Small joinery shops ask our dealers for one machine that does the work of a table saw, a spindle moulder and a planer-thicknesser.
We want to offer a combination woodworking machine with a sliding carriage, run by one person from one supply.

1. Sawing: take standard 315 mm carbide blades with a 30 mm bore, at a rim speed of 60 to 85 m/s. Cut 85 mm thick wood square, tilt to 45 degrees, and rip at least 400 mm wide.
2. Cross-cutting: carriage travel of at least 1,300 mm, repeated lengths up to 1,100 mm, and boards up to 45 kg. Pushing must take less than 50 N.
3. Moulding: take tool sets with a 30 mm bore, up to 80 mm high. Height adjustment of at least 120 mm; speeds from 2,000 to 8,000 rpm.
4. Surfacing: boards 280 mm wide, up to 4 mm a pass, on at least 1,200 mm of table, with edges from 90 to 45 degrees.
5. Thicknessing: boards 280 mm wide and 5 to 200 mm thick, with power feed of at least 5 m/min.
6. Changing between surfacing and thicknessing: one person, no tools, no hand force above 100 N.
7. Connections: a 400 V three-phase 16 A socket, and a 100 mm extraction hose.
8. Safety: the tools stop within 10 seconds. The riving knife stays 3 to 8 mm from the teeth, and planer knives stand at most 1.1 mm proud of their block.
9. Working height between 750 and 950 mm, the same for all hand-fed work.
10. Mass below 700 kg, the limit of our dealers' hoists.
11. Dry but dusty indoor workshops, with daily use.
12. 200 machines a year, at a factory cost below €5,000 each.

## Design

## What the numbers ask for

A 45 kg board weighs 441 N, so I design for 500 N on the post under the board support, with the carriage fully back. A board centred over the outermost roller puts 441 × 840 / 722 = 513 N there, and the support's own weight comes on top. Only one tool runs at a time. A 3 kW motor draws about 3,000 / (1.73 × 400 × 0.7) = 6.2 A, well inside the 16 A socket.

## Three machines round one 860 mm surface

The saw and moulder share a cabinet and an iron table, with the carriage along its front. The planer-thicknesser has its own frame behind, bolted to the cabinet. All hand-fed work lies at 860 mm.

| Choice | Taken | Alternative | Why it loses |
|---|---|---|---|
| Cabinet | Folded and welded 4 mm steel | Cast iron, 8 mm walls | 1.8 times the wall mass, and a large pattern to pay for |
| Drive | Three identical 3 kW motors | One motor, shifted belts | The belt would have to follow a tilting saw and a spindle that rises 142 mm |
| Saw drive | Belt | Motor on the arbor | A 174 mm motor under a 10 mm table skin leaves 157.5 − 87 − 10 = 60 mm of cut |
| Tilt axis | Where blade meets table | Hinge 100 mm lower | The cut would move 100 mm at 45 degrees |
| Board support | Outrigger on a swinging, telescoping arm | Outrigger hung from the carriage | 500 N × 722 / 75 mm puts 4.8 kN on the ball rows |
| Opening the planer | Outfeed table swings up | Table lifted off | About 31 kg, or 300 N |

## A blade that rises and tilts in one slot

A cradle hangs on pins in curved slots in two 12 mm trunnions. Their centre is the line where blade and table top meet. An arm on the cradle carries both arbor and motor, so the belt length doesn't change as the blade rises. Pulleys of 112 and 70 mm give 2,870 × 112 / 70 = 4,592 rpm, or 76 m/s at the rim.

The riving knife's carrier turns about the arbor's axis, and a link keeps it upright. Its inner radius is 163 mm against the blade's 157.5, so the gap stays 5.5 mm at every height. Two pins drive blade and flange, so braking can't unwind the blade screw.

M16 × 2 lead screws set height and tilt. Their lead angle is about 2.5 degrees, so friction holds the setting. The price is slow adjustment: about 77 turns for the full tilt.

## Carrying 45 kg beside the carriage

The carriage and its rail are aluminium extrusions with hardened strips, and two rows of six 12 mm balls between them. The ball cages move half as far as the carriage. At the ends of the 1,475 mm travel the last ball centres are still 17 and 20 mm inside the rail.

The outrigger's post stands on an arm that reaches 1,341 mm from its pivot. The inner arm, a 30 × 50 × 2.5 mm tube, overhangs its last roller by 866 mm: 500 × 866 / 4,906 mm³ = 88 MPa. It bends about 5 mm at the post. By friction alone, the bracket's two M12 screws, 162 mm apart, would each have to hold 500 × 1,039 / 162 = 3.2 kN sideways. At a friction of 0.1 that needs 32 kN of preload, plus 500 × 640 / 199 = 1.6 kN for the pull on the upper screw. With the support's own weight, an estimated 180 N, the post takes 513 + 180 = 693 N, or 1.4 times as much: 122 MPa, 7 mm, and 47 kN in the upper screw, where class 8.8 gives about 42 kN. Plain M10 screws in the pivot pin would need 693 × 1,341 / 219 / 0.1 = 42 kN, where class 8.8 gives about 29 kN. So two 10 mm dowel pins, 186 mm apart, take the sideways load at the bracket: 693 × 1,022 / 186 = 3.8 kN each, or 95 MPa on the 4 mm wall. At the pivot, two 12 mm shoulder screws fit closely in the bracket plates and 6 mm deep in the pin's ends. They take 693 × 1,341 / 219 = 4.2 kN each, or 59 MPa on the pin.

## A spindle that sinks out of the way

The spindle runs in two bearings in a quill, and the motor rides on the quill's foot plate. Four pulley steps give about 1,800, 2,980, 5,990 and 8,940 rpm. The travel follows from two positions. It drops 95 mm, to bring the top screw under the table's lid for sawing, and rises 47 mm to bring the spanner flats above the table.

## From surfacing to thicknessing

Both planer tables come from one casting pattern, which serves the cost target. The outfeed table needs an estimated 87 Nm to lift. Its lever is 355 mm from the pivot, so unaided it would take 245 N. A gas spring carries about 64 Nm, which leaves 23 / 0.355 = 65 N.

The chip hood then turns over the cutterblock. A baffle splits its 96 mm bore, so each mode gets about 3,500 mm². Feed rollers of 40 mm at 48 rpm move the board at 6 m/min. A wedged gib grips each planer knife, and two set screws in the block press on the knife too.

## Processes for 200 a year

| Pieces | Material | Process | What it asks of the shape |
|---|---|---|---|
| Cabinet, planer frame, hoods | S235 steel | Laser, fold, weld, powder coat | One bend radius per thickness; masked sliding faces |
| Outrigger, arms, leg | S235 tube | Saw, drill, weld | Stock sections |
| Three table patterns | Cast iron | Sand cast, mill | Draft, ribs, stock on working faces |
| Carriage, rail, fences | 6063-T6 aluminium | Extrude, saw, drill | Constant section, even walls |
| Arbor, spindle, cutterblock, screws | C45 steel | Turn, mill | Bearing seats and key seats |
| Pulleys, blocks | 6061-T6 aluminium | Turn or saw, drill | Bores open to a broach |
| Lead-screw nuts, roller bushes | Phosphor bronze | Turn or saw, tap | Simple bodies |
| Guard halves | ABS | Injection mould | Draft and a flat parting plane |

Motors, bearings, belts, chain, switches, braking starter, gas spring, blade, cutters, knobs and screws are bought.

## Order of assembly

1. Weld and coat the cabinet, and put the saw unit in.
2. Bolt on the rail with its carriage, then the leg.
3. Fit the moulder, controls, saw table and rip fence.
4. Build the planer and bolt it to the cabinet; add its fence and bridge guard.
5. Fit the swing arm, outrigger, remaining fences, clamps, hood and blade guard; close the floor.

## Check against the brief

| Target | Verdict |
|---|---|
| Blade, rim speed | Met: 315 × 30 mm, 76 m/s |
| 85 mm cut, 45 degrees | Met: blade 100 mm high, at least 94 mm clear under the guard; 0 to 45 degrees, with the moulder's hood off |
| 400 mm rip | Met: 486 mm, but the moulder's hood must come off, and above about 230 mm the planer fence too |
| Travel, repeated lengths | Met: 1,475 mm; stop to about 1,280 mm |
| 45 kg board | To be tested: the inner arm's 122 MPa is about half the 235 MPa yield, and dowels and shoulder screws take the 3.8 and 4.2 kN that the bracket's and pivot's screws can't hold by friction; check both joints and the sag |
| Push below 50 N | To be tested |
| Moulder | Met: 30 mm spindle, 100 mm for tools, 142 mm travel, 1,800 to 8,940 rpm |
| Surfacing | Met: 310 mm wide, 5 mm a pass, about 1,380 mm of table, fence to 45 degrees; above about 219 mm wide the moulder's hood must come off, to let the fence back |
| Thicknessing | Met: 306 mm table, 3 to 225 mm, 6 m/min |
| Hand force below 100 N | No tools needed, only knobs, levers and plungers. Force to be tested: estimate 65 to 75 N at the outfeed table. The moulder's hood must come off too, and weighs about 11 kg, or 108 N, in one piece. So its hold-down, about 3 kg, comes off first by its two knobs, which leaves 8 × 9.81 = 78 N |
| Supply, extraction | Supply met: about 6.2 A. The 100 mm ports fit the hose, but the blade guard's own hose ends in the moulder's hood. It must get a branch at the cabinet's port, to work with that hood off |
| Stop within 10 s | To be tested, with the braking starter |
| Riving knife, planer knives | Met: 5.5 mm; 1.0 mm |
| Working height | Met: 860 mm |
| Below 700 kg | To be weighed: nominal 565 kg, but the pieces add up to an estimated 620 kg |
| Dusty daily use | To be tested; arbor, spindle and cutterblock bearings are shielded |
| Below €5,000 | Not costed: made and bought pieces need quotes before release; of the tooling, the extrusion dies and guard mould weigh most at this volume |

Weak spots I accept or still have to close:

- The planer fence with its sled weighs about 12 kg when lifted off for wide rips.
- There is no scoring blade, so veneer may chip underneath.
- The saw table's casting has heavy places that need a riser or chill.
- The guard halves have steep shut-offs and sharp corners for the mould. They need more draft and radii before it is cut.
- The outer bearing rings are only a light fit in their seats.
- One XPZ belt carries each tool's 3 kW, and its rating and life still have to be worked out. The moulder's 52 mm pulley must grow to the usual minimum of 56 mm, which still gives about 8,300 rpm.
- Keeping arms away from the belts is missed: with the carriage fully back, over 100 mm lies open between rail and saw table. Beside the moulder, this gap must get a fixed cover that leaves the motor its rise and its cooling air. Where the chip case tilts through it, the saw belt must get the cover instead, one that moves with the saw's arm and clears the hose and the lead screw. All other openings need a test-finger check, and any that fails must get a fixed cover.

To the buyer: the model that follows has no extra belt covers yet. We can't release the machine until the belts are out of reach.

design.py (build123d, millimetres) builds the pieces and their assembly, and ends with product, the parts list, where each made piece names the folder of its shop programs. Part 1 of 5:

FILE: design.py
"""Combination woodworking machine: tilting saw, spindle moulder and planer-thicknesser with a sliding carriage."""
import re
from functools import cache, partial
from math import asin, atan2, cos, degrees, dist, hypot, radians, sin, sqrt, tan

from build123d import *


# ---- Cabinet: its origin is the corner on the floor between the front wall and the near wall
TOP = 860  # working height
WALL, PLATE, COVER = 4, 12, 1.5
CAB_W, CAB_L, DECK = 675, 830, 795
LEDGE_W, LEDGE_Z = 115, 732
LEDGE_NOTCH = (98, LEDGE_W), (160, 590)  # room for the tilted chip case
FEET, FOOT_H = (128, 560), 98
FASCIA_Z = 558
STOP_AT, REVERSER_AT = (722, 646), (590, 648)
SWITCH_HOLE = 22.5
PANEL_X, PANEL_Z = (425, 618), (465, 700)
PANEL_SCREWS = [(x, z) for x in (PANEL_X[0] + 8, PANEL_X[1] - 8) for z in (PANEL_Z[0] + 8, PANEL_Z[1] - 8)]
SELECTOR_AT, MAIN_AT = (530, 585), (575, 652)
START_AT, OFF_AT = (470, 652), (515, 652)
STICK_AT = (57, 522)
DUCT_Z, DUCT_PITCH, DUCT_ENDS = 160, 130, (-20, 220)
FRONT_HOLES, NEAR_HOLES = ([(a, DUCT_Z + k * DUCT_PITCH) for a in places for k in (0, 1)] for places in ((676, 750), (580,)))  # for the screws of the cable ducts
STRIP_W = 25
FLOOR_SCREWS = [(x, y) for x in (WALL + STRIP_W / 2, CAB_W - WALL - STRIP_W / 2) for y in (120, CAB_L - 120)]
FLOOR_DUCTS = [((400, 90), 90), ((90, 300), 0), ((590, 300), 0)]  # place and turn
HATCH_Y, HATCH_Z = (24, 640), (330, 705)  # the saw unit goes in through the back wall
DOOR_X, DOOR_Z = (130, 470), (240, 520)  # belt door of the moulder
HATCH_SCREWS, HATCH_PEGS = ([(y, z) for y in places for z in (HATCH_Z[0] - 10, HATCH_Z[1] + 10)] for places in ((70, 250), (635,)))  # behind the planer the hatch only slides under two pegs
DOOR_SCREWS = [(x, z) for x in (DOOR_X[0] - 10, DOOR_X[1] + 10) for z in (DOOR_Z[0] + 20, DOOR_Z[1] - 20)]
DOOR_SWITCH, SENSOR_D = (DOOR_X[0] - 17, 380), 18
LID_AT, LID_EYE = (240, 717), 70  # the lid for the spindle's hole hangs here while the moulder is in use
DUST_D, DUST_AT, CHIP_HOSE = 100, (605, 180), 80  # port for a 100 mm extraction hose, and the hose that leads to it from the chip case
CONTACTOR_AT, EARTH_AT, GLANDS = (110, 218), (185, 230), [(220, 135), (590, 135), (590, 270), (450, 270)]
CONTACTOR_BOX = (110, 160, 100)
CONTACTOR_SCREWS = [(CONTACTOR_AT[0], CONTACTOR_AT[1] + s * (CONTACTOR_BOX[1] / 2 + 9)) for s in (-1, 1)]
STUDS = [(x, y) for x in (370, 630) for y in (80, 806)]
TABLE_X, TABLE_Y, TABLE_H, TABLE_SKIN = (271, 671), (-20, 840), 45, 10
RING_D, RING_H = 190, 8
DRAFT, KEEL = 2, 12

# ---- Rail and carriage
SLIDE_X, SLIDE_END = 81.5, -795
RAIL_W, RAIL_L, RAIL_Z = 117, 1665, (768, 826)
CARRIAGE_X, CARRIAGE_L, CARRIAGE_UNDER, KEEL_Z = (18, 260), 2000, 829, 787
TRAVEL = (-900, 575)
BALL, BALL_X, BALL_Z, RACE, RACE_T = 12, 37.5, 809, 10, 1.5
BALLS = [-328 + 178 * k for k in range(6)]
APEX = (BALL / 2 + RACE_T - 0.02) * sqrt(2)  # the races are bedded in epoxy, which cures with the balls in and pressed
SLOT_OPEN, SLOT_W, SLOT_LIP, SLOT_DEEP = 9, 17, 3, 11  # T-slot for an M8 slot nut 16 wide
SLOTS, SIDE_SLOT = (50, 157), 843
RAIL_SCREWS = [(SLIDE_X + s * 21.5, y) for y in (60, 770) for s in (-1, 1)]
BUFFER_Y, BUFFER_D = 215, 30
RAIL_STOPS = [(SLIDE_X, BUFFER_Y + TRAVEL[0] - BUFFER_D / 2 - 4), (SLIDE_X, BUFFER_Y + TRAVEL[1] + BUFFER_D / 2 + 4)]
RAIL_PORTS = [(SLIDE_X + s * (RAIL_W / 2 - 5), 788) for s in (-1, 1)]
CARRIAGE_PORTS = [(34, 853), (172, 852)]
CARRIAGE_LIP = [(230, TOP - 5), (CARRIAGE_X[1] - 3.5, TOP - 5), (CARRIAGE_X[1], TOP - 1.5), (CARRIAGE_X[1], TOP)]  # bevelled, to clear the tilted teeth
LOCK_AT, LOCK_STROKE = (-640, 792), 22
HANDLE_Y = -35
LEG_Y, SLEEVE_Z, FOOT_PLATE_Z = -742, (300, 390), (42, 48)  # the telescopic leg is run in to the floor that the cabinet stands on
LEG_SCREWS = [(SLIDE_X + s * 36, LEG_Y) for s in (-1, 1)]
LEG_PINCH = [(LEG_Y, SLEEVE_Z[0] + 18), (LEG_Y, SLEEVE_Z[1] - 18)]
SHOE_X, SHOE_KNOB, SHOE_SCREW = (85, 240), (SLOTS[1], -62), (SLOTS[1], -22)

# ---- Outrigger and what it carries
RIG_X, RIG_Y, RIG_TUBE, RIG_WALL = (-700, CARRIAGE_X[0]), (412, 932), (60, 50), 3
RIG_UNDER = TOP - RIG_TUBE[1]
RIG_MIDDLE, RIG_KNOBS = -365, [(580, SIDE_SLOT), (830, SIDE_SLOT)]
POST_AT, BASE_T = (-640, 665), 8
ROLLER_X, ROLLER_D, ROLLER_Y = -758, 44, (456, 886)
FLAG_AT = (455, 838)
FENCE_END = 240  # all fences on the carriage end here, clear of the blade guard
CROSS_X, CROSS_Y, CROSS_W, CROSS_H = -1090, 895, 28, 60
CROSS_MID = CROSS_Y + CROSS_W / 2
CROSS_KNOBS = [(-560, CROSS_MID), (-300, CROSS_MID)]
FLIP_X, FLAP_Y, FLAP_Z, FLAP_RING, FLAP_REST = -590, -26, 16, 22, -8.3
TENON_X, TENON_Y, TENON_W, TENON_H, TENON_SLOT = -395, 843, 100, 28, (-160, 170)
TENON_SCREWS = [(x, TENON_Y) for x in SLOTS]

# ---- Swing arm: its origin lies on the floor under the pivot, +x toward the post
PIVOT, ARM_OFF = (-86, 987), 47.5
BRACKET_Z, BRACKET_T, BRACKET_Y = (163, 402), 10, (776, 830)
BRACKET_SCREWS = [(804, 200), (804, 362)]
BRACKET_PINS = [(787, 188), (787, 374)]  # dowels, which take the arm's sideways load
ARM_X, ARM_W, ARM_Z = (-25, 505), 50, (235, 385)
INNER_W, INNER_Z, INNER_L, ARM_ROLLER, GUIDE_D = 30, (280, 330), 1060, 35, 56
UNDER_ARM, OVER_ARM = INNER_Z[0] - ARM_ROLLER / 2, INNER_Z[1] + ARM_ROLLER / 2
ARM_AXLES = [(325, UNDER_ARM - 1), (325, OVER_ARM), (475, UNDER_ARM), (475, OVER_ARM + 1)]  # the two that carry no load stand clear
BOSS_D, PIN_D, BOSS_Z = 45, 25, (228, 391)


def swing(travel):
    """The arm's direction and its reach to the post, at a travel of the carriage."""
    dx, dy = POST_AT[0] - PIVOT[0], POST_AT[1] + travel - PIVOT[1]
    return degrees(atan2(dy, dx) + asin(ARM_OFF / hypot(dx, dy))) % 360, sqrt(dx**2 + dy**2 - ARM_OFF**2)


ARM_ANGLE, REACH = swing(0)
SWING = Pos(*PIVOT) * Rot(Z=ARM_ANGLE)

# ---- Mitre gauge (origin on its pivot) and the two cam clamps (origin on the post, under the body)
GAUGE = Pos(SLOTS[1], -720, TOP)
GAUGE_R, GAUGE_T, GAUGE_ARC, GAUGE_POST, GAUGE_SWING = 92, 10, 62, (-72, -2), 45
GAUGE_FACE = (12, 24)
GAUGE_SCREWS = [(-20, CROSS_H / 2), (55, CROSS_H / 2)]
POST_D, SMALL_POST_D, POST_L, BODY_H = 25, 20, 205, 40
POST_FOOT, POST_FOOT_H, POST_FOOT_SCREWS = (-42, 70), 20, [(0, -28), (0, 55)]
CLAMP_AT, CLAMP_W, CLAMP_REACH = (SLOTS[0], 1015), 45, 143
SMALL_W, SMALL_REACH, SMALL_POST_L = 35, 95, 195
CAM_D, CAM_W, CAM_THROW, CAM_Z, EAR_Y = 34, 16, 2, 64, 10.3
PLUNGER_TOP = CAM_Z + CAM_THROW - CAM_D / 2
CLAMP = Pos(*CLAMP_AT, 966) * Rot(Z=-90)
SMALL_CLAMP = GAUGE * Pos(*GAUGE_POST, 100) * Rot(Z=90)

# ---- Saw unit: its origin lies on the tilt axis, where blade and table top meet
BLADE_X, BLADE_D, BLADE_T, BLADE_BORE = 267, 315, 2.2, 30
FLANGE_T, FLANGE_FLATS, DRIVE_PINS = 8, 55, [(-21, 0), (21, 0)]  # the blade's pin holes, 2 x 7 on 42
BEARING_BORE, BEARING_SEAT = 25.01, 52  # k5 shaft and J7 seat of a 6205 bearing
SAW = Pos(BLADE_X, 0, TOP)
TILT, CUT_RANGE = 45, (0, 100)
ARBOR, HINGE, SAW_MOTOR = (340, -67.5), (160, -110), (400, -276)
TRUNNION_R, TRUNNION_PINS, TRUNNION_Y = 135, (0, 40), (29, 598)
CRADLE_Y = (TRUNNION_Y[0] + PLATE + 1, TRUNNION_Y[1] - PLATE - 1)
BEAM_X, ARBOR_PLATE_X, MOTOR_PLATE_X = (155, 195), 10, 102
BOSS_END = 132  # a collar behind the boss sets the arm's end play
CARTRIDGE_X, CARTRIDGE_D, CARTRIDGE_L, BOLT_CIRCLE = ARBOR_PLATE_X + PLATE, 76, 54, 64
LINK_DROP, CARRIER_X, WAVE_H = 62, CARTRIDGE_X + 0.05, 1.5  # a wave washer presses the knife carrier to the arbor plate
SWIVEL, SWIVEL_OFF, LUG_OFF = 30, 32, 20
TILT_Y, TILT_Z, TILT_NUT_X = CRADLE_Y[0] + PLATE + SWIVEL_OFF, -211, 35
RISE_X, RISE_Z, RISE_NUT_Y = MOTOR_PLATE_X - SWIVEL_OFF, -252, 191.5
TILT_PIVOT_X, RISE_PIVOT_Y = WALL + LUG_OFF - BLADE_X, CRADLE_Y[0] - LUG_OFF
LEAD, LEAD_PITCH, STUB, WHEEL_GAP = 16, 2, 14, 40
KNIFE_T, KNIFE_R, KNIFE_SCREWS = 2.5, 163, [(532, -80), (532, -55)]
GUARD_AT, NOSE_AT, BEAK_AT, GUARD_W, BEAK_W, PORT_Y = (480, 104), (141, 17), (32, 106), 40, 26, 372
WINDOW_SCREWS = [(445, 108), (305, 111), (180, 47)]
SMALL_PULLEY, LARGE_PULLEY, PULLEY_BORE = 70, 112, 24  # pitch diameters for 10 mm V-belts
GROOVE_W, GROOVE_RIM, GROOVE_FLOOR, GROOVE_ANGLES = 8.5, 2, -9, (34, 38)  # SPZ, ISO 4183: width at the pitch line, heights from it, angles up to and over a diameter of 80
SAW_BELT_X, FLAT_W, PULLEY_FLAT = 86, 12, PULLEY_BORE / 2 - 1.5
ARBOR_FLAT, KEY_W, KEY_L, KEY_AT, KEY_FLOOR = SAW_BELT_X + 14, 8, 25, 4, PULLEY_BORE / 2 - 4  # keys DIN 6885 A, 4 behind the belt
PULLEY_NOSE = 33.4  # bears on the inner ring of a 6205
MOTOR_CIRCLE, MOTOR_GAP, BELT_TAKE_UP = 115, 4, (-14, 8)  # IEC 90 B14 flange; washers keep its spigot clear of the plate
CASE_X, CASE_SIDE_T, CASE_PORT = (-17, 4.5), 3, (512, -290)  # inside faces of the chip case, which tilts with the blade
CASE_RIM = [(172, -32), (172, -250), (260, -338), (552, -338), (581, -190), (581, -48)]
CASE_LUG, CASE_LUG_Z = 22, -170
CASE_SCREWS = [(y, CASE_LUG_Z + s * 10) for y in (CRADLE_Y[0] + 2 * PLATE, CRADLE_Y[1] - PLATE) for s in (-1, 1)]
BLADE_COVER_SCREWS = [(375, -125), (545, -125)]  # the carriage uncovers both

# ---- Rip fence
BAR_D, BAR_AT, BAR_X, BAR_POSTS = 36, (-62, 825), (300, 900), (360, 645)
RIP_X, RIP_W, RIP_H, RIP_Y, RIP_RANGE = 485, 22, 86, (-336, 400), (-190, 270)  # rip width 27 to 487
RIP_SLOT, RIDER_L = 883, 100
RIDER_X = RIP_X + RIP_W
RIP_LEVERS = [(-70, RIP_SLOT), (45, RIP_SLOT)]
RIP_STOPS = [(RIDER_X + RIP_RANGE[0] - 5, BAR_AT[0]), (RIDER_X + RIDER_L + RIP_RANGE[1] + 5, BAR_AT[0])]

# ---- Moulder: its origin lies on the spindle's axis, in the table top
SPINDLE_AT = (428, 670)
MOULDER = Pos(*SPINDLE_AT, TOP)
QUILL_D, QUILL_BORE, QUILL_L, QUILL_TOP, SPINDLE_RANGE = 80, 56, 390, -50, (-95, 47)  # from under the table's lid until the spanner flats are free
QUILL_FOOT, QUILL_PLATE = QUILL_TOP - QUILL_L, 15
SPINDLE_FLAT, CAP_PIN = QUILL_FOOT - 20, (10.5, 0)  # the pin keeps the cap from unwinding its screw in reverse
SPINDLE_COLLAR, SPINDLE_FLATS, SPINDLE_KEY = (QUILL_TOP + 3, -35), 41, QUILL_FOOT - 14 - KEY_AT
SPINDLE_JOURNAL, SPINDLE_SHOULDER, QUILL_SEAT, QUILL_SEAT_H = 35.01, 40, 62, 14  # k5 shaft, its shoulder and the J7 seat of a 6007 bearing
QUILL_CIRCLE, SLEEVE_D, SLEEVE_L, SLEEVE_CIRCLE = 71, 115, 200, 99
SHELF_Z, QUILL_LOCK_Z = -142, -200
TENSION_LUG, TENSION_Z = 112, 18
MOULDER_MOTOR, MOULDER_SCREW = (-211, 55), (105, CAB_L - WALL - 42.5 - SPINDLE_AT[1])
SPINDLE_STEPS, MOTOR_STEPS, STEP = (129, 103, 68, 52), (81, 107, 142, 162), 14  # 1800, 3000, 6000 and 9000 rpm
HOOD_X, HOOD_Y, HOOD_H, LID_T, WING = (-17, 150), 105, 140, 6, 235
HOOD_KNOBS, HOOD_SLOT, HOOD_LIFT = [(105, s * 78) for s in (-1, 1)], (-30, 30), 200  # the slots set the depth of cut
JAW_Y, JAW_L, JAW_W, JAW_H, JAW_KNOB = 87, 390, 25, 125, (175, 65)
HOLDER_X, HOLDER_TOP, BOOM_Z, BOOM_X, BOOM = (33, 130), 250, 222, (-150, 198), 25
BLOCKS, ROD_Y, ROD_D, ROD_L, ROD_Z = (-110, -58), 53, 12, 235, (104, 130)
HOLDER_SCREWS = [(HOLDER_X[0] + 20, 0), (HOLDER_X[1] - 20, 0)]
HOSE_AT = (90, 95)

# ---- Lift with mitre gears (moulder and thicknesser): its origin lies on the screw, on top of the angle
LIFT_WALL, LIFT_APEX, GEAR_BACK, GEAR_TEETH, GEAR_MODULE = 42.5, 40, 32, 18, 2
NUT_D, NUT_FLANGE = 24, 6  # bronze nut
LIFT_SCREWS, MOULDER_LIFT_Z = [(-21, 60), (21, 60)], -220
MOULDER_LIFT = MOULDER * Pos(*MOULDER_SCREW, MOULDER_LIFT_Z)

# ---- Planer-thicknesser: its origin is the middle of the cutterblock
BLOCK_D, BLOCK_L, KNIFE_CIRCLE, KNIFE_SEAT = 70, 310, 72, 20
PLANER = Pos(866, 660, TOP - KNIFE_CIRCLE / 2)
BED_Z, FLOOR = KNIFE_CIRCLE / 2, KNIFE_CIRCLE / 2 - TOP
SIDE_X, SIDE_T, FRAME_Y = 158, 8, 275
OUTSIDE = SIDE_X + SIDE_T
HORN_END, HORN_TAIL, HORN_Z = 700, -730, (-95, -40)  # the sides reach out under both tables
KNIFE_GROOVE, KNIFE_SPRINGS = (4.3, 15, KNIFE_SEAT + 3), [(KNIFE_SEAT + 0.7, z) for z in (-96, 96)]  # floor and flanks
KNIFE_GRUBS = [(16.5, -80), (16.5, 80)]  # set screws that press each knife on its gib
WEDGE, GIB_SLOT, GIB_SCREWS = 10, (16, 3.3, 15.3), [(9.5, 64 * k) for k in range(-2, 3)]  # the gib's slot is turned by WEDGE, and narrows outward
BED_W, BED_Y, BED_H, BED_SCREWS, BED_LOCK = 315.6, (24, 690), 50, [(250, 12), (665, 12)], (400, 12)
BED_REST, BED_PIVOT = ((-y, z) for y, z in BED_SCREWS)
BED_LIFT, REST_D, WAY_W, CLAMP_HOLES = 90, 28, 12.05, [(330, -30), (500, -30)]  # the outfeed table swings up for thicknessing
OUTFEED_LOCK, HOOD_CATCH = (-310, 12), (-370, 20)  # the lever is also the table's grip; the catch pins the shut table or the turned chip hood
CATCH_PIN, CATCH_THREAD, CATCH_TRAVEL = 8, 7, 8  # index plungers M16
SECTOR_X, SECTOR_T, SECTOR_SCREWS = SIDE_X - 1, 3, [(139, -645), (139, -560)]  # under the outfeed table, clear of a 306 board
SECTOR_CATCH, SECTOR_STOP = (121, 71), (85, 55)  # radius about the table's pivot, and angle from straight below it
STRUT_X, STRUT_FOOT, STRUT_PIN = -OUTSIDE - 12, (-555, -228), (-540, 12)  # the gas spring carries 64 of the table's 87 Nm
GAS_SPRING_EYES_L = 385  # length extended, between the eyes' middles
GAS_SPRING_EYES_STROKE = 150  # stroke
GAS_SPRING_EYES_ROD = 8  # rod diameter
GAS_SPRING_EYES_TUBE = 18  # tube diameter
GAS_SPRING_EYES_BODY = 192  # tube length
GAS_SPRING_EYES_PIN = 8.1  # hole in the eye
GAS_SPRING_EYES_EYE = 16  # eye's outer diameter
GAS_SPRING_EYES_T = 10  # eye's thickness
GAS_SPRING_EYES_END = 20  # eye's middle to its shoulder
INFEED_CUT, INFEED_MOST, INCLINE = 2, 5, 35  # the lip follows the knives, at 2.4 to 4
INFEED_BACK, INFEED_RANGE = INFEED_CUT / tan(radians(INCLINE)), [(cut - INFEED_CUT) / sin(radians(INCLINE)) for cut in (0, INFEED_MOST)]
PEG_AT, PEG_D, DEPTH_X, DEPTH_LUG = (560, 12), 20, 198, (45, 65)  # a turn of the M12 depth screw is 1 of cut
CHIP_PIVOT, CHIP_STOP, CHIP_SWITCH, CHIP_W = (-160, 0), (-45, -42), (-64, 22), 312  # the chip hood turns over about its pivot
CHIP_FLOOR = [(-385, -BED_Z + INFEED_CUT), (-385, -150), (-70, -150), (75, -70), (75, CHIP_STOP[1] - 4)]
CHIP_PORT = (0, -92)
CHIP_BAFFLE = [(-189, -13), (-300, CHIP_PORT[1]), (CHIP_FLOOR[0][0] + COVER, CHIP_PORT[1])]  # turned over, its edge stands 4 above the fingers
HOUSING_SCREWS, HOUSING_PINS = ([(-39, z), (39, z)] for z in (0, -22))
FEED_Y, FEED_Z, FEED_D, JOURNAL, BUSH_D = 85, -17, 40, 20, 42
SPRING_D, SPRING_AT, SPRING_L = 10, -3, 30
FINGER_AT, FINGER_STOP, FINGER_T, FINGERS = (-131, -4), (-141, -22), 15, 20  # anti-kickback fingers and the rod that they rest on
PLANER_MOTOR, FEED_MOTOR = (-140, -622), (140, -558)
SPROCKET_D, SPROCKET_TEETH, CHAIN_H, TENSIONER_AT, SLIDER_AT, SLIDER_D = 68.9, 27, 7.1, (110, -270), (165, -200), 40  # chain 05B
STATION_AT, STATION_BOX, STATION_KEYS, SIDE_GLANDS = (238, -170), (66, 220, 60), (75, 20, -25, -72), [(222, -420), (254, -420), (238, -460), (-200, -460)]
STATION_SCREWS = [(STATION_AT[0], STATION_AT[1] + s * (STATION_BOX[1] / 2 + 9)) for s in (-1, 1)]
STATION_PORT = (18, 20)  # the hood catch's cable comes in here, from below
PLANER_BELT_X, FEED_BELT_X = OUTSIDE + 29, OUTSIDE + 58
FEED_FLAT, JOURNAL_FLAT = FEED_BELT_X - 14, JOURNAL / 2 - 1.5
GUARD_Y, GUARD_Z, GUARD_DEEP, GUARD_SCREWS = (-224, 202), (-700, 41), 80 + COVER, [(-190, -90), (100, -660)]
THICK_TOP, THICK_H, THICK_W, THICK_L, THICK_RANGE = -250, 40, 306, 540, (-11, 211)  # opening 3 to 225; it stands low, under the chip hood
THICK_SHELF, COLUMN_L, COLUMN_BORE, COLUMN_CIRCLE, RULE_Y = -322, 450, 46, 66, (252, 272)
COLUMN_FOOT, COLUMN_LOCK_Z = THICK_TOP - THICK_H - COLUMN_L, THICK_SHELF + QUILL_LOCK_Z - SHELF_Z
THICK_SCREW, THICK_LIFT_Z = (0, 98), COLUMN_LOCK_Z - LIFT_APEX  # the screw stands close beside the sleeve
THICK_LIFT = PLANER * Pos(*THICK_SCREW, THICK_LIFT_Z)
TIES = [(720, 150), (720, 560)]

BACK_X, BACK_W, BACK_H, BACK_Y, BACK_SLOT = -86, 22, 149, (-505, 835), 120  # planer fence
BACK_SCREWS, BACK_RANGE, BACK_TILT, TOE = [(545, BACK_SLOT), (800, BACK_SLOT)], (-104, 90), 45, 10
BACK_Z, KNUCKLES, KNUCKLE_T, TOE_PIN, TOE_PIN_L = BED_Z + 2, (90, 790), 8, 5, 24  # two hinges carry the toe clear of the tables
TOE_CUTS = [((-32, 32), 5), *[((y + KNUCKLE_T - TOE_PIN_L - 2, y + KNUCKLE_T + 0.5), TOE + 0.5) for y in KNUCKLES]]  # span and height: a relief over the knives, and room for the hinges
BACK_AXIS, QUADRANT_R, QUADRANT_PINS = (BACK_X + BACK_W - TOE / 2, BACK_Z + TOE / 2), 100, (70, 83)  # it tilts about its round toe; angles from upright
SLED_Z, SLED_END, SLED_PADS, SLED_LEVER, SLED_GUIDE = (BED_Z, BED_Z + 6), BACK_Y[1] - 0.2, (215, 620), -250, -205  # the fence's sled
SLED_LIFT = 120  # it comes off for wide rips
BASE_SCREWS, BRIDGE_PIVOT, BRIDGE_SLOPE, BRIDGE_REACH = [(-630, 6), (-595, 6)], (-645, 54), 6.5, 645

BRIDGE = PLANER * Pos(OUTSIDE + 8 + 22.5, *BRIDGE_PIVOT) * Rot(X=BRIDGE_SLOPE)
BRIDGE_KNOB, BRIDGE_OPEN = 45, 162

# ---- Features. Points across an axis are (y, z), (x, z) or (x, y).
CUT = Mode.SUBTRACT
WAYS = {"+x": (1, 0, 0), "-x": (-1, 0, 0), "+y": (0, 1, 0), "-y": (0, -1, 0), "+z": (0, 0, 1), "-z": (0, 0, -1)}
CLEAR = {5: 5.5, 6: 6.6, 8: 9, 10: 11, 12: 13.5}
PITCH = {5: 0.8, 6: 1, 8: 1.25, 10: 1.5, 12: 1.75, 16: 2, 18: 1, 20: 1.5, 22: 1.5}


def about(middle, size):
    return middle - size / 2, middle + size / 2


def seat(way, level, point=(0, 0), turn=0):
    """The place on a face that looks along way, with its z axis out of that face."""
    origin = list(point)
    origin.insert("xyz".index(way[1]), level)
    return Plane(origin, x_dir=WAYS["+y" if way[1] == "x" else "+x"], z_dir=WAYS[way]).location * Rot(Z=turn)


def ring(diameter, centre=(0, 0), count=4, first=45):
    return [(centre[0] + diameter / 2 * cos(radians(first + 360 * k / count)), centre[1] + diameter / 2 * sin(radians(first + 360 * k / count))) for k in range(count)]


def turned_about(centre, point, angle):
    a, b, t = point[0] - centre[0], point[1] - centre[1], radians(angle)
    return centre[0] + a * cos(t) - b * sin(t), centre[1] + a * sin(t) + b * cos(t)


def outline(*corners):
    """A polygon; a corner's third number is its radius."""
    with BuildSketch() as shape:
        Polygon(*[c[:2] for c in corners], align=None)
        for a, b, r in (c for c in corners if len(c) == 3):
            fillet(shape.vertices().sort_by_distance((a, b, 0))[0], r)
    return shape.sketch


def rectangle(a, b, r=0):
    with BuildSketch() as shape, Locations((sum(a) / 2, sum(b) / 2)):
        RectangleRounded(abs(a[1] - a[0]), abs(b[1] - b[0]), r) if r else Rectangle(abs(a[1] - a[0]), abs(b[1] - b[0]))
    return shape.sketch


def wrapped(*circles):
    """The outline round circles (centre, radius), which are given anticlockwise."""
    ways = [atan2(q[1] - p[1], q[0] - p[0]) - radians(90) + asin((r - s) / dist(p, q)) for (p, r), (q, s) in zip(circles, circles[1:] + circles[:1])]
    with BuildSketch() as shape:
        with BuildLine():
            for k, (p, r) in enumerate(circles):
                (q, s), start = circles[(k + 1) % len(circles)], degrees(ways[k - 1])
                arc = CenterArc(p, r, start, (degrees(ways[k]) - start) % 360)
                Line(arc @ 1, (q[0] + s * cos(ways[k]), q[1] + s * sin(ways[k])))
        make_face()
    return shape.sketch


def prism(axis, span, sketch, mode=Mode.ADD):
    plane = {"x": Plane.YZ.offset(span[0]), "y": Plane.XZ.offset(-span[0]), "z": Plane.XY.offset(span[0])}[axis]
    extrude(plane * sketch, span[1] - span[0], dir=WAYS["+" + axis], mode=mode)


def block(x, y, z, mode=Mode.ADD):
    prism("z", z, rectangle(x, y), mode)


def rods(axis, span, d, *centres, mode=Mode.ADD):
    with BuildSketch() as circles, Locations(*centres or [(0, 0)]):
        Circle(d / 2)
    prism(axis, span, circles.sketch, mode)


holes = partial(rods, mode=CUT)


def slots(axis, span, width, *ends):
    with BuildSketch() as shape:
        for start, end in ends:
            SlotCenterPoint(((start[0] + end[0]) / 2, (start[1] + end[1]) / 2), end, width)
    prism(axis, span, shape.sketch, CUT)


def arc_slot(axis, span, width, centre, radius, start, end):
    """Its angles count from straight below the centre."""
    with BuildLine() as path:
        CenterArc(centre, radius, start - 90, end - start)
    with BuildSketch() as shape:
        SlotArc(path.edges()[0], width)
    prism(axis, span, shape.sketch, CUT)


def scale_lines(centre, radius, start, end):
    """A tick at every 5 degrees, and a longer one at every 15."""
    return [[turned_about(centre, (centre[0], centre[1] - r), a) for r in (radius, radius + (7 if a % 15 else 12))] for a in range(start, end + 1, 5)]


def ticks(axis, span, lines):
    with BuildSketch() as marks:
        for a, b in lines:
            with Locations(((a[0] + b[0]) / 2, (a[1] + b[1]) / 2)):
                Rectangle(dist(a, b), 0.3, rotation=degrees(atan2(b[1] - a[1], b[0] - a[0])))
    prism(axis, span, marks.sketch, CUT)


def tube(axis, span, a, b, wall):
    prism(axis, span, rectangle(a, b, 2 * wall))
    prism(axis, span, rectangle((a[0] + wall, a[1] - wall), (b[0] + wall, b[1] - wall), wall), CUT)


def folded(axis, span, t, *line):
    """Bent sheet with an inside radius of one thickness; the metal lies left of the line (right, if t is negative)."""
    points = [Vector(*p) for p in line]
    ways = [(b - a).normalized() for a, b in zip(points, points[1:])]
    near, far = [], []
    for k, p in enumerate(points):
        a, b = ways[max(k - 1, 0)], ways[min(k, len(ways) - 1)]
        q, turn = p + Vector(-a.Y - b.Y, a.X + b.X) * t / (1 + a.dot(b)), a.cross(b).Z * t
        radii = [(), ()] if abs(turn) < 1e-6 else [(abs(t),), (2 * abs(t),)][::-1 if turn > 0 else 1]
        near.append((p.X, p.Y, *radii[0]))
        far.append((q.X, q.Y, *radii[1]))
    prism(axis, span, outline(*near, *far[::-1]))


def turned(*profile, bore=0):
    """A round body about z, from (diameter, z) along its outside."""
    with BuildSketch(Plane.XZ) as half:
        Polygon((bore / 2, profile[0][1]), *[(d / 2, z) for d, z in profile], (bore / 2, profile[-1][1]), align=None)
    revolve(half.sketch, Axis.Z)


def stepped(start, *steps, edge=0.5):
    """The profile of a shaft from (diameter, z of its end), with both ends chamfered."""
    profile, z = [], start
    for d, end in steps:
        profile += [(d, z), (d, end)]
        z = end
    (first, _), (last, _) = steps[0], steps[-1]
    return [(first - 2 * edge, start), (first, start + edge), *profile[1:-1], (last, z - edge), (last - 2 * edge, z)]


def flat(radius, z):
    """The flat on a shaft under a pulley's set screw."""
    block((radius, radius + 5), (-12, 12), about(z, FLAT_W), CUT)


def key_shape(z):
    with BuildSketch() as shape, Locations((0, z)):
        SlotOverall(KEY_L, KEY_W, rotation=90)
    return shape.sketch


def key_seat(z, side=1):
    prism("y", sorted((side * KEY_FLOOR, side * PULLEY_BORE)), key_shape(z), CUT)


def spanner_flats(axis, across, z):
    for s in (-1, 1):
        span = sorted((s * across / 2, s * across))
        block(*[span if name == axis else about(0, across) for name in "xy"], z, CUT)


def motor_slots(axis, span, centre, driven, circle=MOTOR_CIRCLE, wide=CLEAR[8]):
    """A motor slides in these, away from the driven shaft, to tighten its belt."""
    way = (Vector(*centre) - Vector(*driven)).normalized()
    for width, points in ((0.4 * circle, [centre]), (wide, ring(circle, centre))):
        slots(axis, span, width, *[[(a + way.X * s, b + way.Y * s) for s in BELT_TAKE_UP] for a, b in points])


def t_slot(axis, span, mouth, inward):
    a, b = inward
    for width, depths in ((SLOT_OPEN, (0, SLOT_LIP)), (SLOT_W, (SLOT_LIP, SLOT_DEEP))):
        across = [[m + way * d for d in depths] if way else about(m, width) for m, way in zip(mouth, (a, b))]
        prism(axis, span, rectangle(*across), CUT)


def drafted(plane, sketch, depth, mode=Mode.ADD, taper=1, radius=0):
    with BuildPart(mode=Mode.PRIVATE) as body:
        extrude(sketch, depth, taper=taper)
        if radius:
            fillet(body.faces().sort_by(Axis.Z)[-1].edges(), radius)
    add(plane * body.part, mode=mode)


def pockets(z, depth, *cells):
    """Drafted hollows between the ribs on a casting's underside."""
    for x, y in cells:
        drafted(Plane.XY.offset(z), rectangle(x, y, 10), depth, CUT, DRAFT, 4)


def deep_ribs(z, height, y, *places):
    """Ribs that stand below a casting's rim: they stiffen it, and the vises hold it by them."""
    for x in places:
        drafted(Plane((x, 0, z + height), x_dir=WAYS["-x"], z_dir=WAYS["-z"]), rectangle(about(0, 12), y, 4), height)


def bosses(z, height, d, *centres):
    with Locations(*[(*c, z) for c in centres]):
        Cone(d / 2, d / 2 + height * tan(radians(DRAFT)), height, align=(Align.CENTER, Align.CENTER, Align.MIN))


def vents(axis, span, columns, rows):
    slots(axis, span, 8, *[((a, z), (a + 70, z)) for a in columns for z in rows])


# ---- Cabinet
def make_front_wall():
    with BuildPart() as p:
        folded("y", (WALL, CAB_L - WALL), -WALL, (0, 0), (0, LEDGE_Z), (LEDGE_W, LEDGE_Z))
        block(*LEDGE_NOTCH, (LEDGE_Z - WALL, LEDGE_Z), CUT)
        slots("x", (0, WALL), 30, ((TILT_Y, TOP + TILT_Z), (TILT_Y, TOP + TILT_Z - 12)))
        holes("x", (0, WALL), SWITCH_HOLE, STOP_AT, REVERSER_AT)
        holes("x", (0, WALL), CLEAR[12], *BRACKET_SCREWS)
        holes("x", (0, WALL), 10, *BRACKET_PINS)
        holes("x", (0, WALL), 5, *FRONT_HOLES)
        holes("z", (LEDGE_Z - WALL, LEDGE_Z), CLEAR[8], *RAIL_SCREWS)
    return p.part


def end_wall(y, inward, flange, studs):
    """An end wall between its feet, with the flange that carries the table."""
    edge = DECK - 2 * WALL
    prism("y", (y, y + inward * WALL), outline((0, 0), (FEET[0], 0), (FEET[0], FOOT_H), (FEET[1], FOOT_H), (FEET[1], 0), (CAB_W, 0),
                                               (CAB_W, edge - WALL), (190, edge - WALL), (145, LEDGE_Z), (0, LEDGE_Z)))
    folded("x", (340, CAB_W - WALL), -inward * WALL, (y, edge - 20), (y, DECK), (y + inward * flange, DECK))
    holes("z", (DECK - WALL, DECK), CLEAR[12], *studs)


def make_near_wall():
    across, axis = (0, WALL), (BLADE_X, TOP)
    shaft = degrees(atan2(RISE_X, -RISE_Z))
    with BuildPart() as p:
        end_wall(0, 1, 100, STUDS[::2])
        arc_slot("y", across, 30, axis, hypot(RISE_X, RISE_Z), shaft - TILT - 1, shaft + 1)
        arc_slot("y", across, 20, axis, 210, -31, 20)
        arc_slot("y", across, 14, axis, 175, -31, 20)
        prism("y", across, rectangle((PANEL_X[0] + 16, PANEL_X[1] - 16), (PANEL_Z[0] + 16, PANEL_Z[1] - 16), 5), CUT)
        holes("y", across, 6, *PANEL_SCREWS, STICK_AT)
        holes("y", across, 5, *NEAR_HOLES)
    return p.part


def make_far_wall():
    across = (CAB_L - WALL, CAB_L)
    lift = MOULDER_LIFT.position
    with BuildPart() as p:
        end_wall(CAB_L, -1, 48, STUDS[1::2])
        prism("y", across, rectangle(DOOR_X, DOOR_Z, 10), CUT)
        holes("y", across, 6, *DOOR_SCREWS, LID_AT)
        holes("y", across, SENSOR_D, DOOR_SWITCH)
        holes("y", across, CHIP_HOSE - 4, DUST_AT)
        holes("y", across, 16, (lift.X, lift.Z + LIFT_APEX), (SPINDLE_AT[0], TOP + QUILL_LOCK_Z))
        holes("y", across, CLEAR[8], *[(lift.X + x, lift.Z + z) for x, z in LIFT_SCREWS])
    return p.part


def make_back_wall():
    across = (CAB_W - WALL, CAB_W)
    with BuildPart() as p:
        block(across, (WALL, CAB_L - WALL), (0, DECK - WALL))
        prism("x", across, rectangle(HATCH_Y, HATCH_Z, 10), CUT)
        holes("x", across, 6, EARTH_AT, *HATCH_SCREWS, *HATCH_PEGS, *CONTACTOR_SCREWS)
        holes("x", across, CLEAR[10], *TIES)
        holes("x", across, 20, *GLANDS)  # M20 x 1.5 for cable glands
    return p.part


def make_floor():  # closes the cabinet, so that no hand gets in from below
    with BuildPart() as p:
        block((WALL + 1, CAB_W - WALL - 1), (WALL + 1, CAB_L - WALL - 1), (0, WALL))
        holes("z", (0, WALL), CLEAR[8], *FLOOR_SCREWS)
        holes("z", (0, WALL), 5, *[turned_about(c, (c[0], c[1] + k * DUCT_PITCH), turn) for c, turn in FLOOR_DUCTS for k in (0, 1)])
    return p.part


def make_floor_strip():
    with BuildPart() as p:
        block(about(0, STRIP_W), (WALL + 5, CAB_L - WALL - 5), (0, 8))
        holes("z", (0, 8), 8, *[(0, y) for _, y in FLOOR_SCREWS[:2]])
    return p.part


def make_hatch():
    with BuildPart() as p:
        prism("x", (0, COVER), rectangle((HATCH_Y[0] - 10, HATCH_Y[1] + 10), (HATCH_Z[0] - 20, HATCH_Z[1] + 20), 5))
        vents("x", (0, COVER), (225, 315, 405), range(440, 680, 16))  # in front of the saw motor's fan, at all heights
        slots("x", (0, COVER), 8.5, *[((y, z), (y + 30, z)) for y, z in HATCH_PEGS])
        holes("x", (0, COVER), CLEAR[6], *HATCH_SCREWS)
    return p.part


def make_door():
    with BuildPart() as p:
        prism("y", (0, COVER), rectangle((DOOR_X[0] - 32, DOOR_X[1] + 20), (DOOR_Z[0] - 10, DOOR_Z[1] + 10), 5))
        vents("y", (0, COVER), (175, 265, 355), range(400, 510, 30))
        holes("y", (0, COVER), CLEAR[6], *DOOR_SCREWS)
    return p.part


def make_fascia():
    with BuildPart() as p:
        block((-COVER, 0), (12, CAB_L - WALL), (FASCIA_Z, LEDGE_Z - 2 * WALL))
        slots("x", (-COVER, 0), 32, ((TILT_Y, TOP + TILT_Z), (TILT_Y, TOP + TILT_Z - 12)))
        holes("x", (-COVER, 0), SWITCH_HOLE, STOP_AT, REVERSER_AT)
    return p.part


def make_control_panel():
    with BuildPart() as p:
        prism("y", (-COVER, 0), rectangle(PANEL_X, PANEL_Z, 4))
        holes("y", (-COVER, 0), CLEAR[6], *PANEL_SCREWS, *[(x, PANEL_Z[0] + 24) for x in (PANEL_X[0] + 28, PANEL_X[1] - 28)])
        holes("y", (-COVER, 0), SWITCH_HOLE, SELECTOR_AT, MAIN_AT, START_AT, OFF_AT)
    return p.part


def make_name_plate(width=128, height=86):
    with BuildPart() as p:
        prism("z", (0, COVER), rectangle(about(0, width), about(0, height), 3))
    return p.part


def make_scale_cover():
    return make_name_plate(102, 40)


def make_ledge_strip():
    with BuildPart() as p:
        prism("y", (0, CAB_L - 2 * WALL), outline((0, 0), (25, 0), (25, 3), (3, 3), (3, 25), (0, 25)))
    return p.part


def make_dust_port(d=DUST_D, length=50):
    with BuildPart() as p:
        turned((d, 0), (d, length), bore=d - 4)
    return p.part


def make_hose_port():
    return make_dust_port(32, 30)


def make_case_port():
    return make_dust_port(CHIP_HOSE, 30)


def make_push_stick():
    with BuildPart() as p:
        prism("y", (-12, 0), outline((-24, 32, 18), (-50, -62, 60), (-14, -238, 200), (-20, -362, 30), (10, -402, 14), (38, -385, 12), (41, -356),
                                     (62, -358), (20, -160), (0, -62, 60), (28, 26, 18)))
        holes("y", (-12, 0), 11, (0, -2.5))
        holes("y", (-12, 0), 9, (-17, -102), (-7, -146), (3, -190), (20, -287), (18, -315), (15, -345))
    return p.part


def make_saw_table():
    under, ribs = TOP - TABLE_H, TABLE_H - TABLE_SKIN
    left, right = (TABLE_X[0] + 12, 450), (462, TABLE_X[1] - 12)
    knobs = [(SPINDLE_AT[0] + x, SPINDLE_AT[1] + y) for x, y in HOOD_KNOBS]
    with BuildPart() as p:
        block(TABLE_X, TABLE_Y, (under, TOP))
        pockets(under, ribs, (left, (5, 110)), ((TABLE_X[0] - 20, 450), (122, 575)), ((left[0], right[1]), (587, TABLE_Y[1] - 12)),
                *[(right, y) for y in ((5, 110), (122, 342), (354, 575))])
        deep_ribs(under - KEEL, ribs + KEEL, (20, 560), 456, 580)
        bosses(under, ribs, 28, *STUDS, *knobs)
        bosses(under + 15, ribs - 15, RING_D + 20, SPINDLE_AT)
        holes("z", (under, TOP), RING_D - 20, SPINDLE_AT)
        holes("z", (TOP - RING_H, TOP), RING_D, SPINDLE_AT)
        holes("z", (under, under + 30), 12, *STUDS)
        holes("z", (TOP - 24, TOP), 8, *knobs)
        holes("y", (TABLE_Y[0], TABLE_Y[0] + 20), 8, *[(x, BAR_AT[1]) for x in BAR_POSTS])
    return p.part


def make_table_ring():
    with BuildPart() as p:
        turned((RING_D - 0.4, 0), (RING_D - 0.4, RING_H), bore=110)
    return p.part


def make_table_lid():  # takes the ring's place over the sunk spindle
    with BuildPart() as p:
        rods("z", (0, RING_H), RING_D - 0.4)
        holes("z", (0, RING_H), 20, (0, LID_EYE))
    return p.part


# ---- Rail, carriage and leg
def vee(side, way):
    """The seat of a race strip, on one side of the slide."""
    x = SLIDE_X + side * BALL_X
    return outline((x + way * APEX, BALL_Z), (x, BALL_Z + APEX), (x, BALL_Z - APEX))


def make_rail():
    y, floor, gap = (0, RAIL_L), RAIL_Z[0] + 10, BALL_X + APEX - RACE / sqrt(2)
    half = [(RAIL_W / 2, RAIL_Z[0]), (RAIL_W / 2, RAIL_Z[1]), (gap, RAIL_Z[1]), (gap, 801), (RAIL_W / 2 - 10, 798), (RAIL_W / 2 - 10, floor)]
    with BuildPart() as p:
        prism("y", y, outline(*[(SLIDE_X + x, z) for x, z in half], *[(SLIDE_X - x, z) for x, z in half[::-1]]))
        for side in (-1, 1):
            prism("y", y, vee(side, side), CUT)
        holes("z", (RAIL_Z[0], floor), 8, *[(x, v - SLIDE_END) for x, v in RAIL_SCREWS + RAIL_STOPS + LEG_SCREWS])
        holes("x", (0, SLIDE_X), 10, (LOCK_AT[0] - SLIDE_END, LOCK_AT[1]))
        for end in ((0, 12), (RAIL_L - 12, RAIL_L)):
            holes("y", end, 5, *RAIL_PORTS)
    return p.part


def make_carriage():
    y, keel, front = (0, CARRIAGE_L), BALL_X - APEX + RACE / sqrt(2), CARRIAGE_X[0]
    hollow = [(keel - 4, 799), (keel - 12, BALL_Z), (keel - 4, 819), (keel - 4, CARRIAGE_UNDER)]
    with BuildPart() as p:
        prism("y", y, outline((front, TOP), (front, CARRIAGE_UNDER), (SLIDE_X - keel, CARRIAGE_UNDER), (SLIDE_X - keel, KEEL_Z), (SLIDE_X + keel, KEEL_Z),
                              (SLIDE_X + keel, CARRIAGE_UNDER), (200, CARRIAGE_UNDER), *CARRIAGE_LIP))
        prism("y", y, outline(*[(SLIDE_X + x, z) for x, z in hollow], *[(SLIDE_X - x, z) for x, z in hollow[::-1]]), CUT)
        prism("y", y, outline((33, 833), (178, 833), (178, 845), (144, 845), (144, 856), (63, 856), (63, 845), (33, 845)), CUT)
        prism("y", y, outline((182, 833), (198, 833), (224, 856), (182, 856)), CUT)
        for side in (-1, 1):
            prism("y", y, vee(side, -side), CUT)
        for x in SLOTS:
            t_slot("y", y, (x, TOP), (0, -1))
        t_slot("y", y, (front, SIDE_SLOT), (1, 0))
        holes("z", (KEEL_Z, 799), 8, (SLIDE_X, BUFFER_Y - SLIDE_END))
        holes("x", (SLIDE_X - keel, SLIDE_X - keel + 10), 6.5, (LOCK_AT[0] - SLIDE_END, LOCK_AT[1]))
        for end in ((0, 12), (CARRIAGE_L - 12, CARRIAGE_L)):
            holes("y", end, 5, *CARRIAGE_PORTS)
    return p.part


def make_rail_race(length=RAIL_L):
    with BuildPart() as p:
        prism("y", (0, length), outline((0, 0), (RACE, 0), (RACE, RACE_T), (RACE_T, RACE_T), (RACE_T, RACE), (0, RACE)))
    return p.part


def make_carriage_race():
    return make_rail_race(CARRIAGE_L)


def make_ball_carrier():
    with BuildPart() as p:
        block((-2, 2), (BALLS[0] - 15, BALLS[-1] + 15), (-11, 11))
        holes("x", (-2, 2), BALL + 0.3, *[(y, 0) for y in BALLS])
    return p.part


def make_rail_end():
    with BuildPart() as p:
        block(about(SLIDE_X, RAIL_W), (0, 3), RAIL_Z)
        block(about(SLIDE_X, 2 * BALL_X + 6), (0, 3), (RAIL_Z[0] + 10, RAIL_Z[1]), CUT)
        holes("y", (0, 3), CLEAR[5], *RAIL_PORTS)
    return p.part

def make_carriage_end():
    (left, right), web = about(SLIDE_X, 2 * BALL_X - 8), SLIDE_X + RAIL_W / 2 + 4
    with BuildPart() as p:
        prism("y", (0, 3), outline((CARRIAGE_X[0], TOP), (CARRIAGE_X[0], CARRIAGE_UNDER), (left, CARRIAGE_UNDER), (left, KEEL_Z), (right, KEEL_Z), (right, CARRIAGE_UNDER),
                                   (web, CARRIAGE_UNDER), (web, 796), (164, 796), *CARRIAGE_LIP))
        holes("y", (0, 3), CLEAR[5], *CARRIAGE_PORTS)
    return p.part


def make_rail_pad():
    with BuildPart() as p:
        block((-32, 32), (-20, 20), (0, RAIL_Z[0] - LEDGE_Z))
        holes("z", (0, 50), CLEAR[8], *[(x - SLIDE_X, 0) for x, _ in RAIL_SCREWS[:2]])
    return p.part


def make_leg_plate():
    with BuildPart() as p:
        prism("z", (-6, 0), rectangle((-48, 48), (-24, 24), 4))
        holes("z", (-6, 0), CLEAR[8], *[(x - SLIDE_X, 0) for x, _ in LEG_SCREWS])
    return p.part


def make_upper_leg():
    with BuildPart() as p:
        tube("z", (SLEEVE_Z[1], RAIL_Z[0] - 6), about(0, 36), about(0, 36), 2)
    return p.part


def make_leg_sleeve():
    with BuildPart() as p:
        tube("z", SLEEVE_Z, about(0, 40), about(0, 40), 4)
        holes("x", (-20, 0), 6, *[(0, z) for _, z in LEG_PINCH])
    return p.part

def make_lower_leg():
    with BuildPart() as p:
        tube("z", (FOOT_PLATE_Z[1], 460), about(0, 30), about(0, 30), 2.5)
    return p.part


def make_foot_plate():
    with BuildPart() as p:
        prism("z", FOOT_PLATE_Z, rectangle(about(0, 30), about(0, 30), 4))
        holes("z", FOOT_PLATE_Z, 10)
    return p.part


def make_shoe():
    with BuildPart() as p:
        folded("x", SHOE_X, -3, (12, 18), (12, 0), (-100, 0), (-228, 116))
        holes("z", (0, 3), CLEAR[8], SHOE_KNOB, SHOE_SCREW)
    return p.part


# ---- Outrigger
def rig_tube(axis, length, width=RIG_TUBE[0]):
    tube(axis, (0, length), about(0, width), (0, RIG_TUBE[1]), RIG_WALL)


def make_inner_tube():
    with BuildPart() as p:
        rig_tube("y", RIG_Y[1] - RIG_Y[0])
        holes("x", (-30, 30), CLEAR[8], *[(y - RIG_Y[0], z - RIG_UNDER) for y, z in RIG_KNOBS])
    return p.part


def make_outer_tube():
    with BuildPart() as p:
        rig_tube("y", RIG_Y[1] - RIG_Y[0])
        holes("x", (-30, 0), 6, (FLAG_AT[0] - RIG_Y[0], FLAG_AT[1] - RIG_UNDER))
    return p.part


def make_side_tube():
    start = RIG_X[0] + RIG_TUBE[0]
    with BuildPart() as p:
        rig_tube("x", RIG_X[1] - RIG_TUBE[0] - start)
    return p.part


def make_fence_tube():
    with BuildPart() as p:
        add(make_side_tube())
        holes("z", (0, 50), CLEAR[8], *[(x - RIG_X[0] - RIG_TUBE[0], y - RIG_Y[1] + RIG_TUBE[0] / 2) for x, y in CROSS_KNOBS])
    return p.part


def make_middle_tube():
    with BuildPart() as p:
        rig_tube("y", RIG_Y[1] - RIG_Y[0] - 2 * RIG_TUBE[0], 80)
    return p.part


def make_base_plate():
    with BuildPart() as p:
        prism("z", (-BASE_T, 0), rectangle((-792, -620), (RIG_Y[0] + 4, RIG_Y[1] - 4), 16))
        holes("z", (-BASE_T, 0), 16, POST_AT)
    return p.part


def make_roller_bracket():
    height = RIG_TUBE[1] - ROLLER_D / 2
    with BuildPart() as p:
        block((-19, 19), (-2, 2), (0, height))
        rods("y", (-2, 2), 38, (0, height))
        holes("y", (-2, 2), CLEAR[8], (0, height))
    return p.part


def make_fence_flag():
    with BuildPart() as p:
        prism("x", (-3, 0), outline((-26, -12, 3), (40, -12, 3), (40, 14, 3), (-12, 14), (-12, 36, 3), (-26, 36, 3)))
        holes("x", (-3, 0), CLEAR[6])
    return p.part


def make_support_post():
    with BuildPart() as p:
        rods("z", (INNER_Z[0] - 22, RIG_UNDER), 16)
    return p.part


def make_cross_fence(length=FENCE_END - CROSS_X):
    x = (-length, 0)
    with BuildPart() as p:
        block(x, (0, CROSS_W), (0, CROSS_H))
        t_slot("x", x, (CROSS_W / 2, CROSS_H), (0, -1))
        t_slot("x", x, (CROSS_W / 2, 0), (0, 1))
        t_slot("x", x, (0, CROSS_H / 2), (1, 0))
        prism("x", x, outline((3, 14), (25, 14), (25, 46), (3, 46), (3, 41.5), (14, 41.5), (14, 18.5), (3, 18.5)), CUT)
    return p.part


def make_gauge_fence():
    return make_cross_fence(445)


def make_tenon_fence():
    x = (TENON_X, FENCE_END)
    with BuildPart() as p:
        block(x, about(0, TENON_W), (0, TENON_H))
        for side in (-1, 1):
            for y in ((20, 32), (35, 47)):
                block(x, [side * v for v in y], (3, TENON_H - 3), CUT)
        for z in ((3, 11), (15, TENON_H - 3)):
            block(x, (-17, 17), z, CUT)
        slots("z", (TENON_H - 3, TENON_H), 15, [(v, 0) for v in TENON_SLOT])
        holes("z", (0, 15), CLEAR[8], *[(v, 0) for v in SLOTS])
    return p.part


def make_stop_body():
    with BuildPart() as p:
        block((-20, 20), (CROSS_W / 2 - 50, CROSS_W / 2), (0, 30))
        holes("z", (0, 30), CLEAR[8])
        holes("x", (-2, 20), 10, (FLAP_Y, FLAP_Z))
    return p.part


def make_stop_ring():
    with BuildPart() as p:
        turned(*stepped(0, (31, FLAP_RING)), bore=12.3)
    return p.part


def make_stop_flap():
    with BuildPart() as p:
        prism("x", (0, PLATE), wrapped(((0, 0), 15), ((67, 0), 7)))
        holes("x", (0, PLATE), 12.2)
    return p.part


# ---- Swing arm
def make_bracket_plate():
    with BuildPart() as p:
        prism("z", (0, BRACKET_T), wrapped(((-11, BRACKET_Y[0] + 4), 11), ((-11, 905), 11), (PIVOT, 27)))
        holes("z", (0, BRACKET_T), 12.05, PIVOT)  # reamed for the shoulder of the pin's screw
    return p.part


def make_bracket_back():
    with BuildPart() as p:
        block((-BRACKET_T, 0), BRACKET_Y, (BRACKET_Z[0] + BRACKET_T, BRACKET_Z[1] - BRACKET_T))
        holes("x", (-BRACKET_T, 0), CLEAR[12], *BRACKET_SCREWS)
        holes("x", (-BRACKET_T, 0), 10, *BRACKET_PINS)
    return p.part


def make_bracket_strut():
    with BuildPart() as p:
        block((-6, 6), (-17.5, 17.5), (BRACKET_Z[0] + BRACKET_T, BRACKET_Z[1] - BRACKET_T))
    return p.part


def make_arm_pin():
    length = BRACKET_Z[1] - BRACKET_Z[0] - 2 * BRACKET_T
    with BuildPart() as p:
        turned(*stepped(0, (PIN_D - 0.3, length)))
        for depth, d in ((26, 10), (6.5, 12.05)):  # tapped, and reamed for the shoulders of its screws
            holes("z", (0, depth), d)
            holes("z", (length - depth, length), d)
    return p.part


def make_arm_spacer():
    height = BOSS_Z[0] - BRACKET_Z[0] - BRACKET_T
    with BuildPart() as p:
        turned(*stepped(0, (42, 16), (50, 24), (42, 32), (50, 40), (42, height)), bore=PIN_D)
    return p.part


def make_arm_boss():
    with BuildPart() as p:
        turned(*[(BOSS_D, z) for z in BOSS_Z], bore=PIN_D)
    return p.part


def make_swing_arm():
    with BuildPart() as p:
        tube("x", ARM_X, about(0, ARM_W), ARM_Z, 3)
        holes("y", about(0, ARM_W), 8.2, *ARM_AXLES)
    return p.part


def make_roller_sleeve():  # carries two 6202 bearings
    with BuildPart() as p:
        turned(*stepped(-21.7, (15.01, 21.7)), bore=8.2)
    return p.part


def make_guide_ring():  # a pair on each upper axle guides the inner arm sideways
    face = INNER_W / 2 + 0.2
    with BuildPart() as p:
        turned((19, 11), (19, face), (GUIDE_D - 4, face), (GUIDE_D, face + 2), (GUIDE_D, 21.7), bore=15)
    return p.part


def make_arm_cap():
    way = about(0, INNER_W + 1), (INNER_Z[0] - 1, INNER_Z[1] + 1)
    with BuildPart() as p:
        prism("x", (0, 8), rectangle(about(0, ARM_W), ARM_Z, 6))
        prism("x", (-11, 0), rectangle(about(0, ARM_W - 5.94), (ARM_Z[0] + 2.97, ARM_Z[1] - 2.97), 3))
        block((-11, 8), *way, CUT)
        extrude(Plane.YZ * rectangle(*way), -11, taper=-20, mode=CUT)  # a funnel for the inner arm's tail
        for z in ((ARM_Z[0] + 6, INNER_Z[0] - 8), (INNER_Z[1] + 8, ARM_Z[1] - 6)):
            block((-11, 4), about(0, ARM_W - 12), z, CUT)
        holes("y", about(0, ARM_W), GUIDE_D + 2, (ARM_AXLES[3][0] - ARM_X[1], ARM_AXLES[3][1]))
    return p.part


def make_inner_arm():
    with BuildPart() as p:
        tube("x", (35 - INNER_L, 35), about(0, INNER_W), INNER_Z, 2.5)
        holes("z", INNER_Z, 16.5)
    return p.part
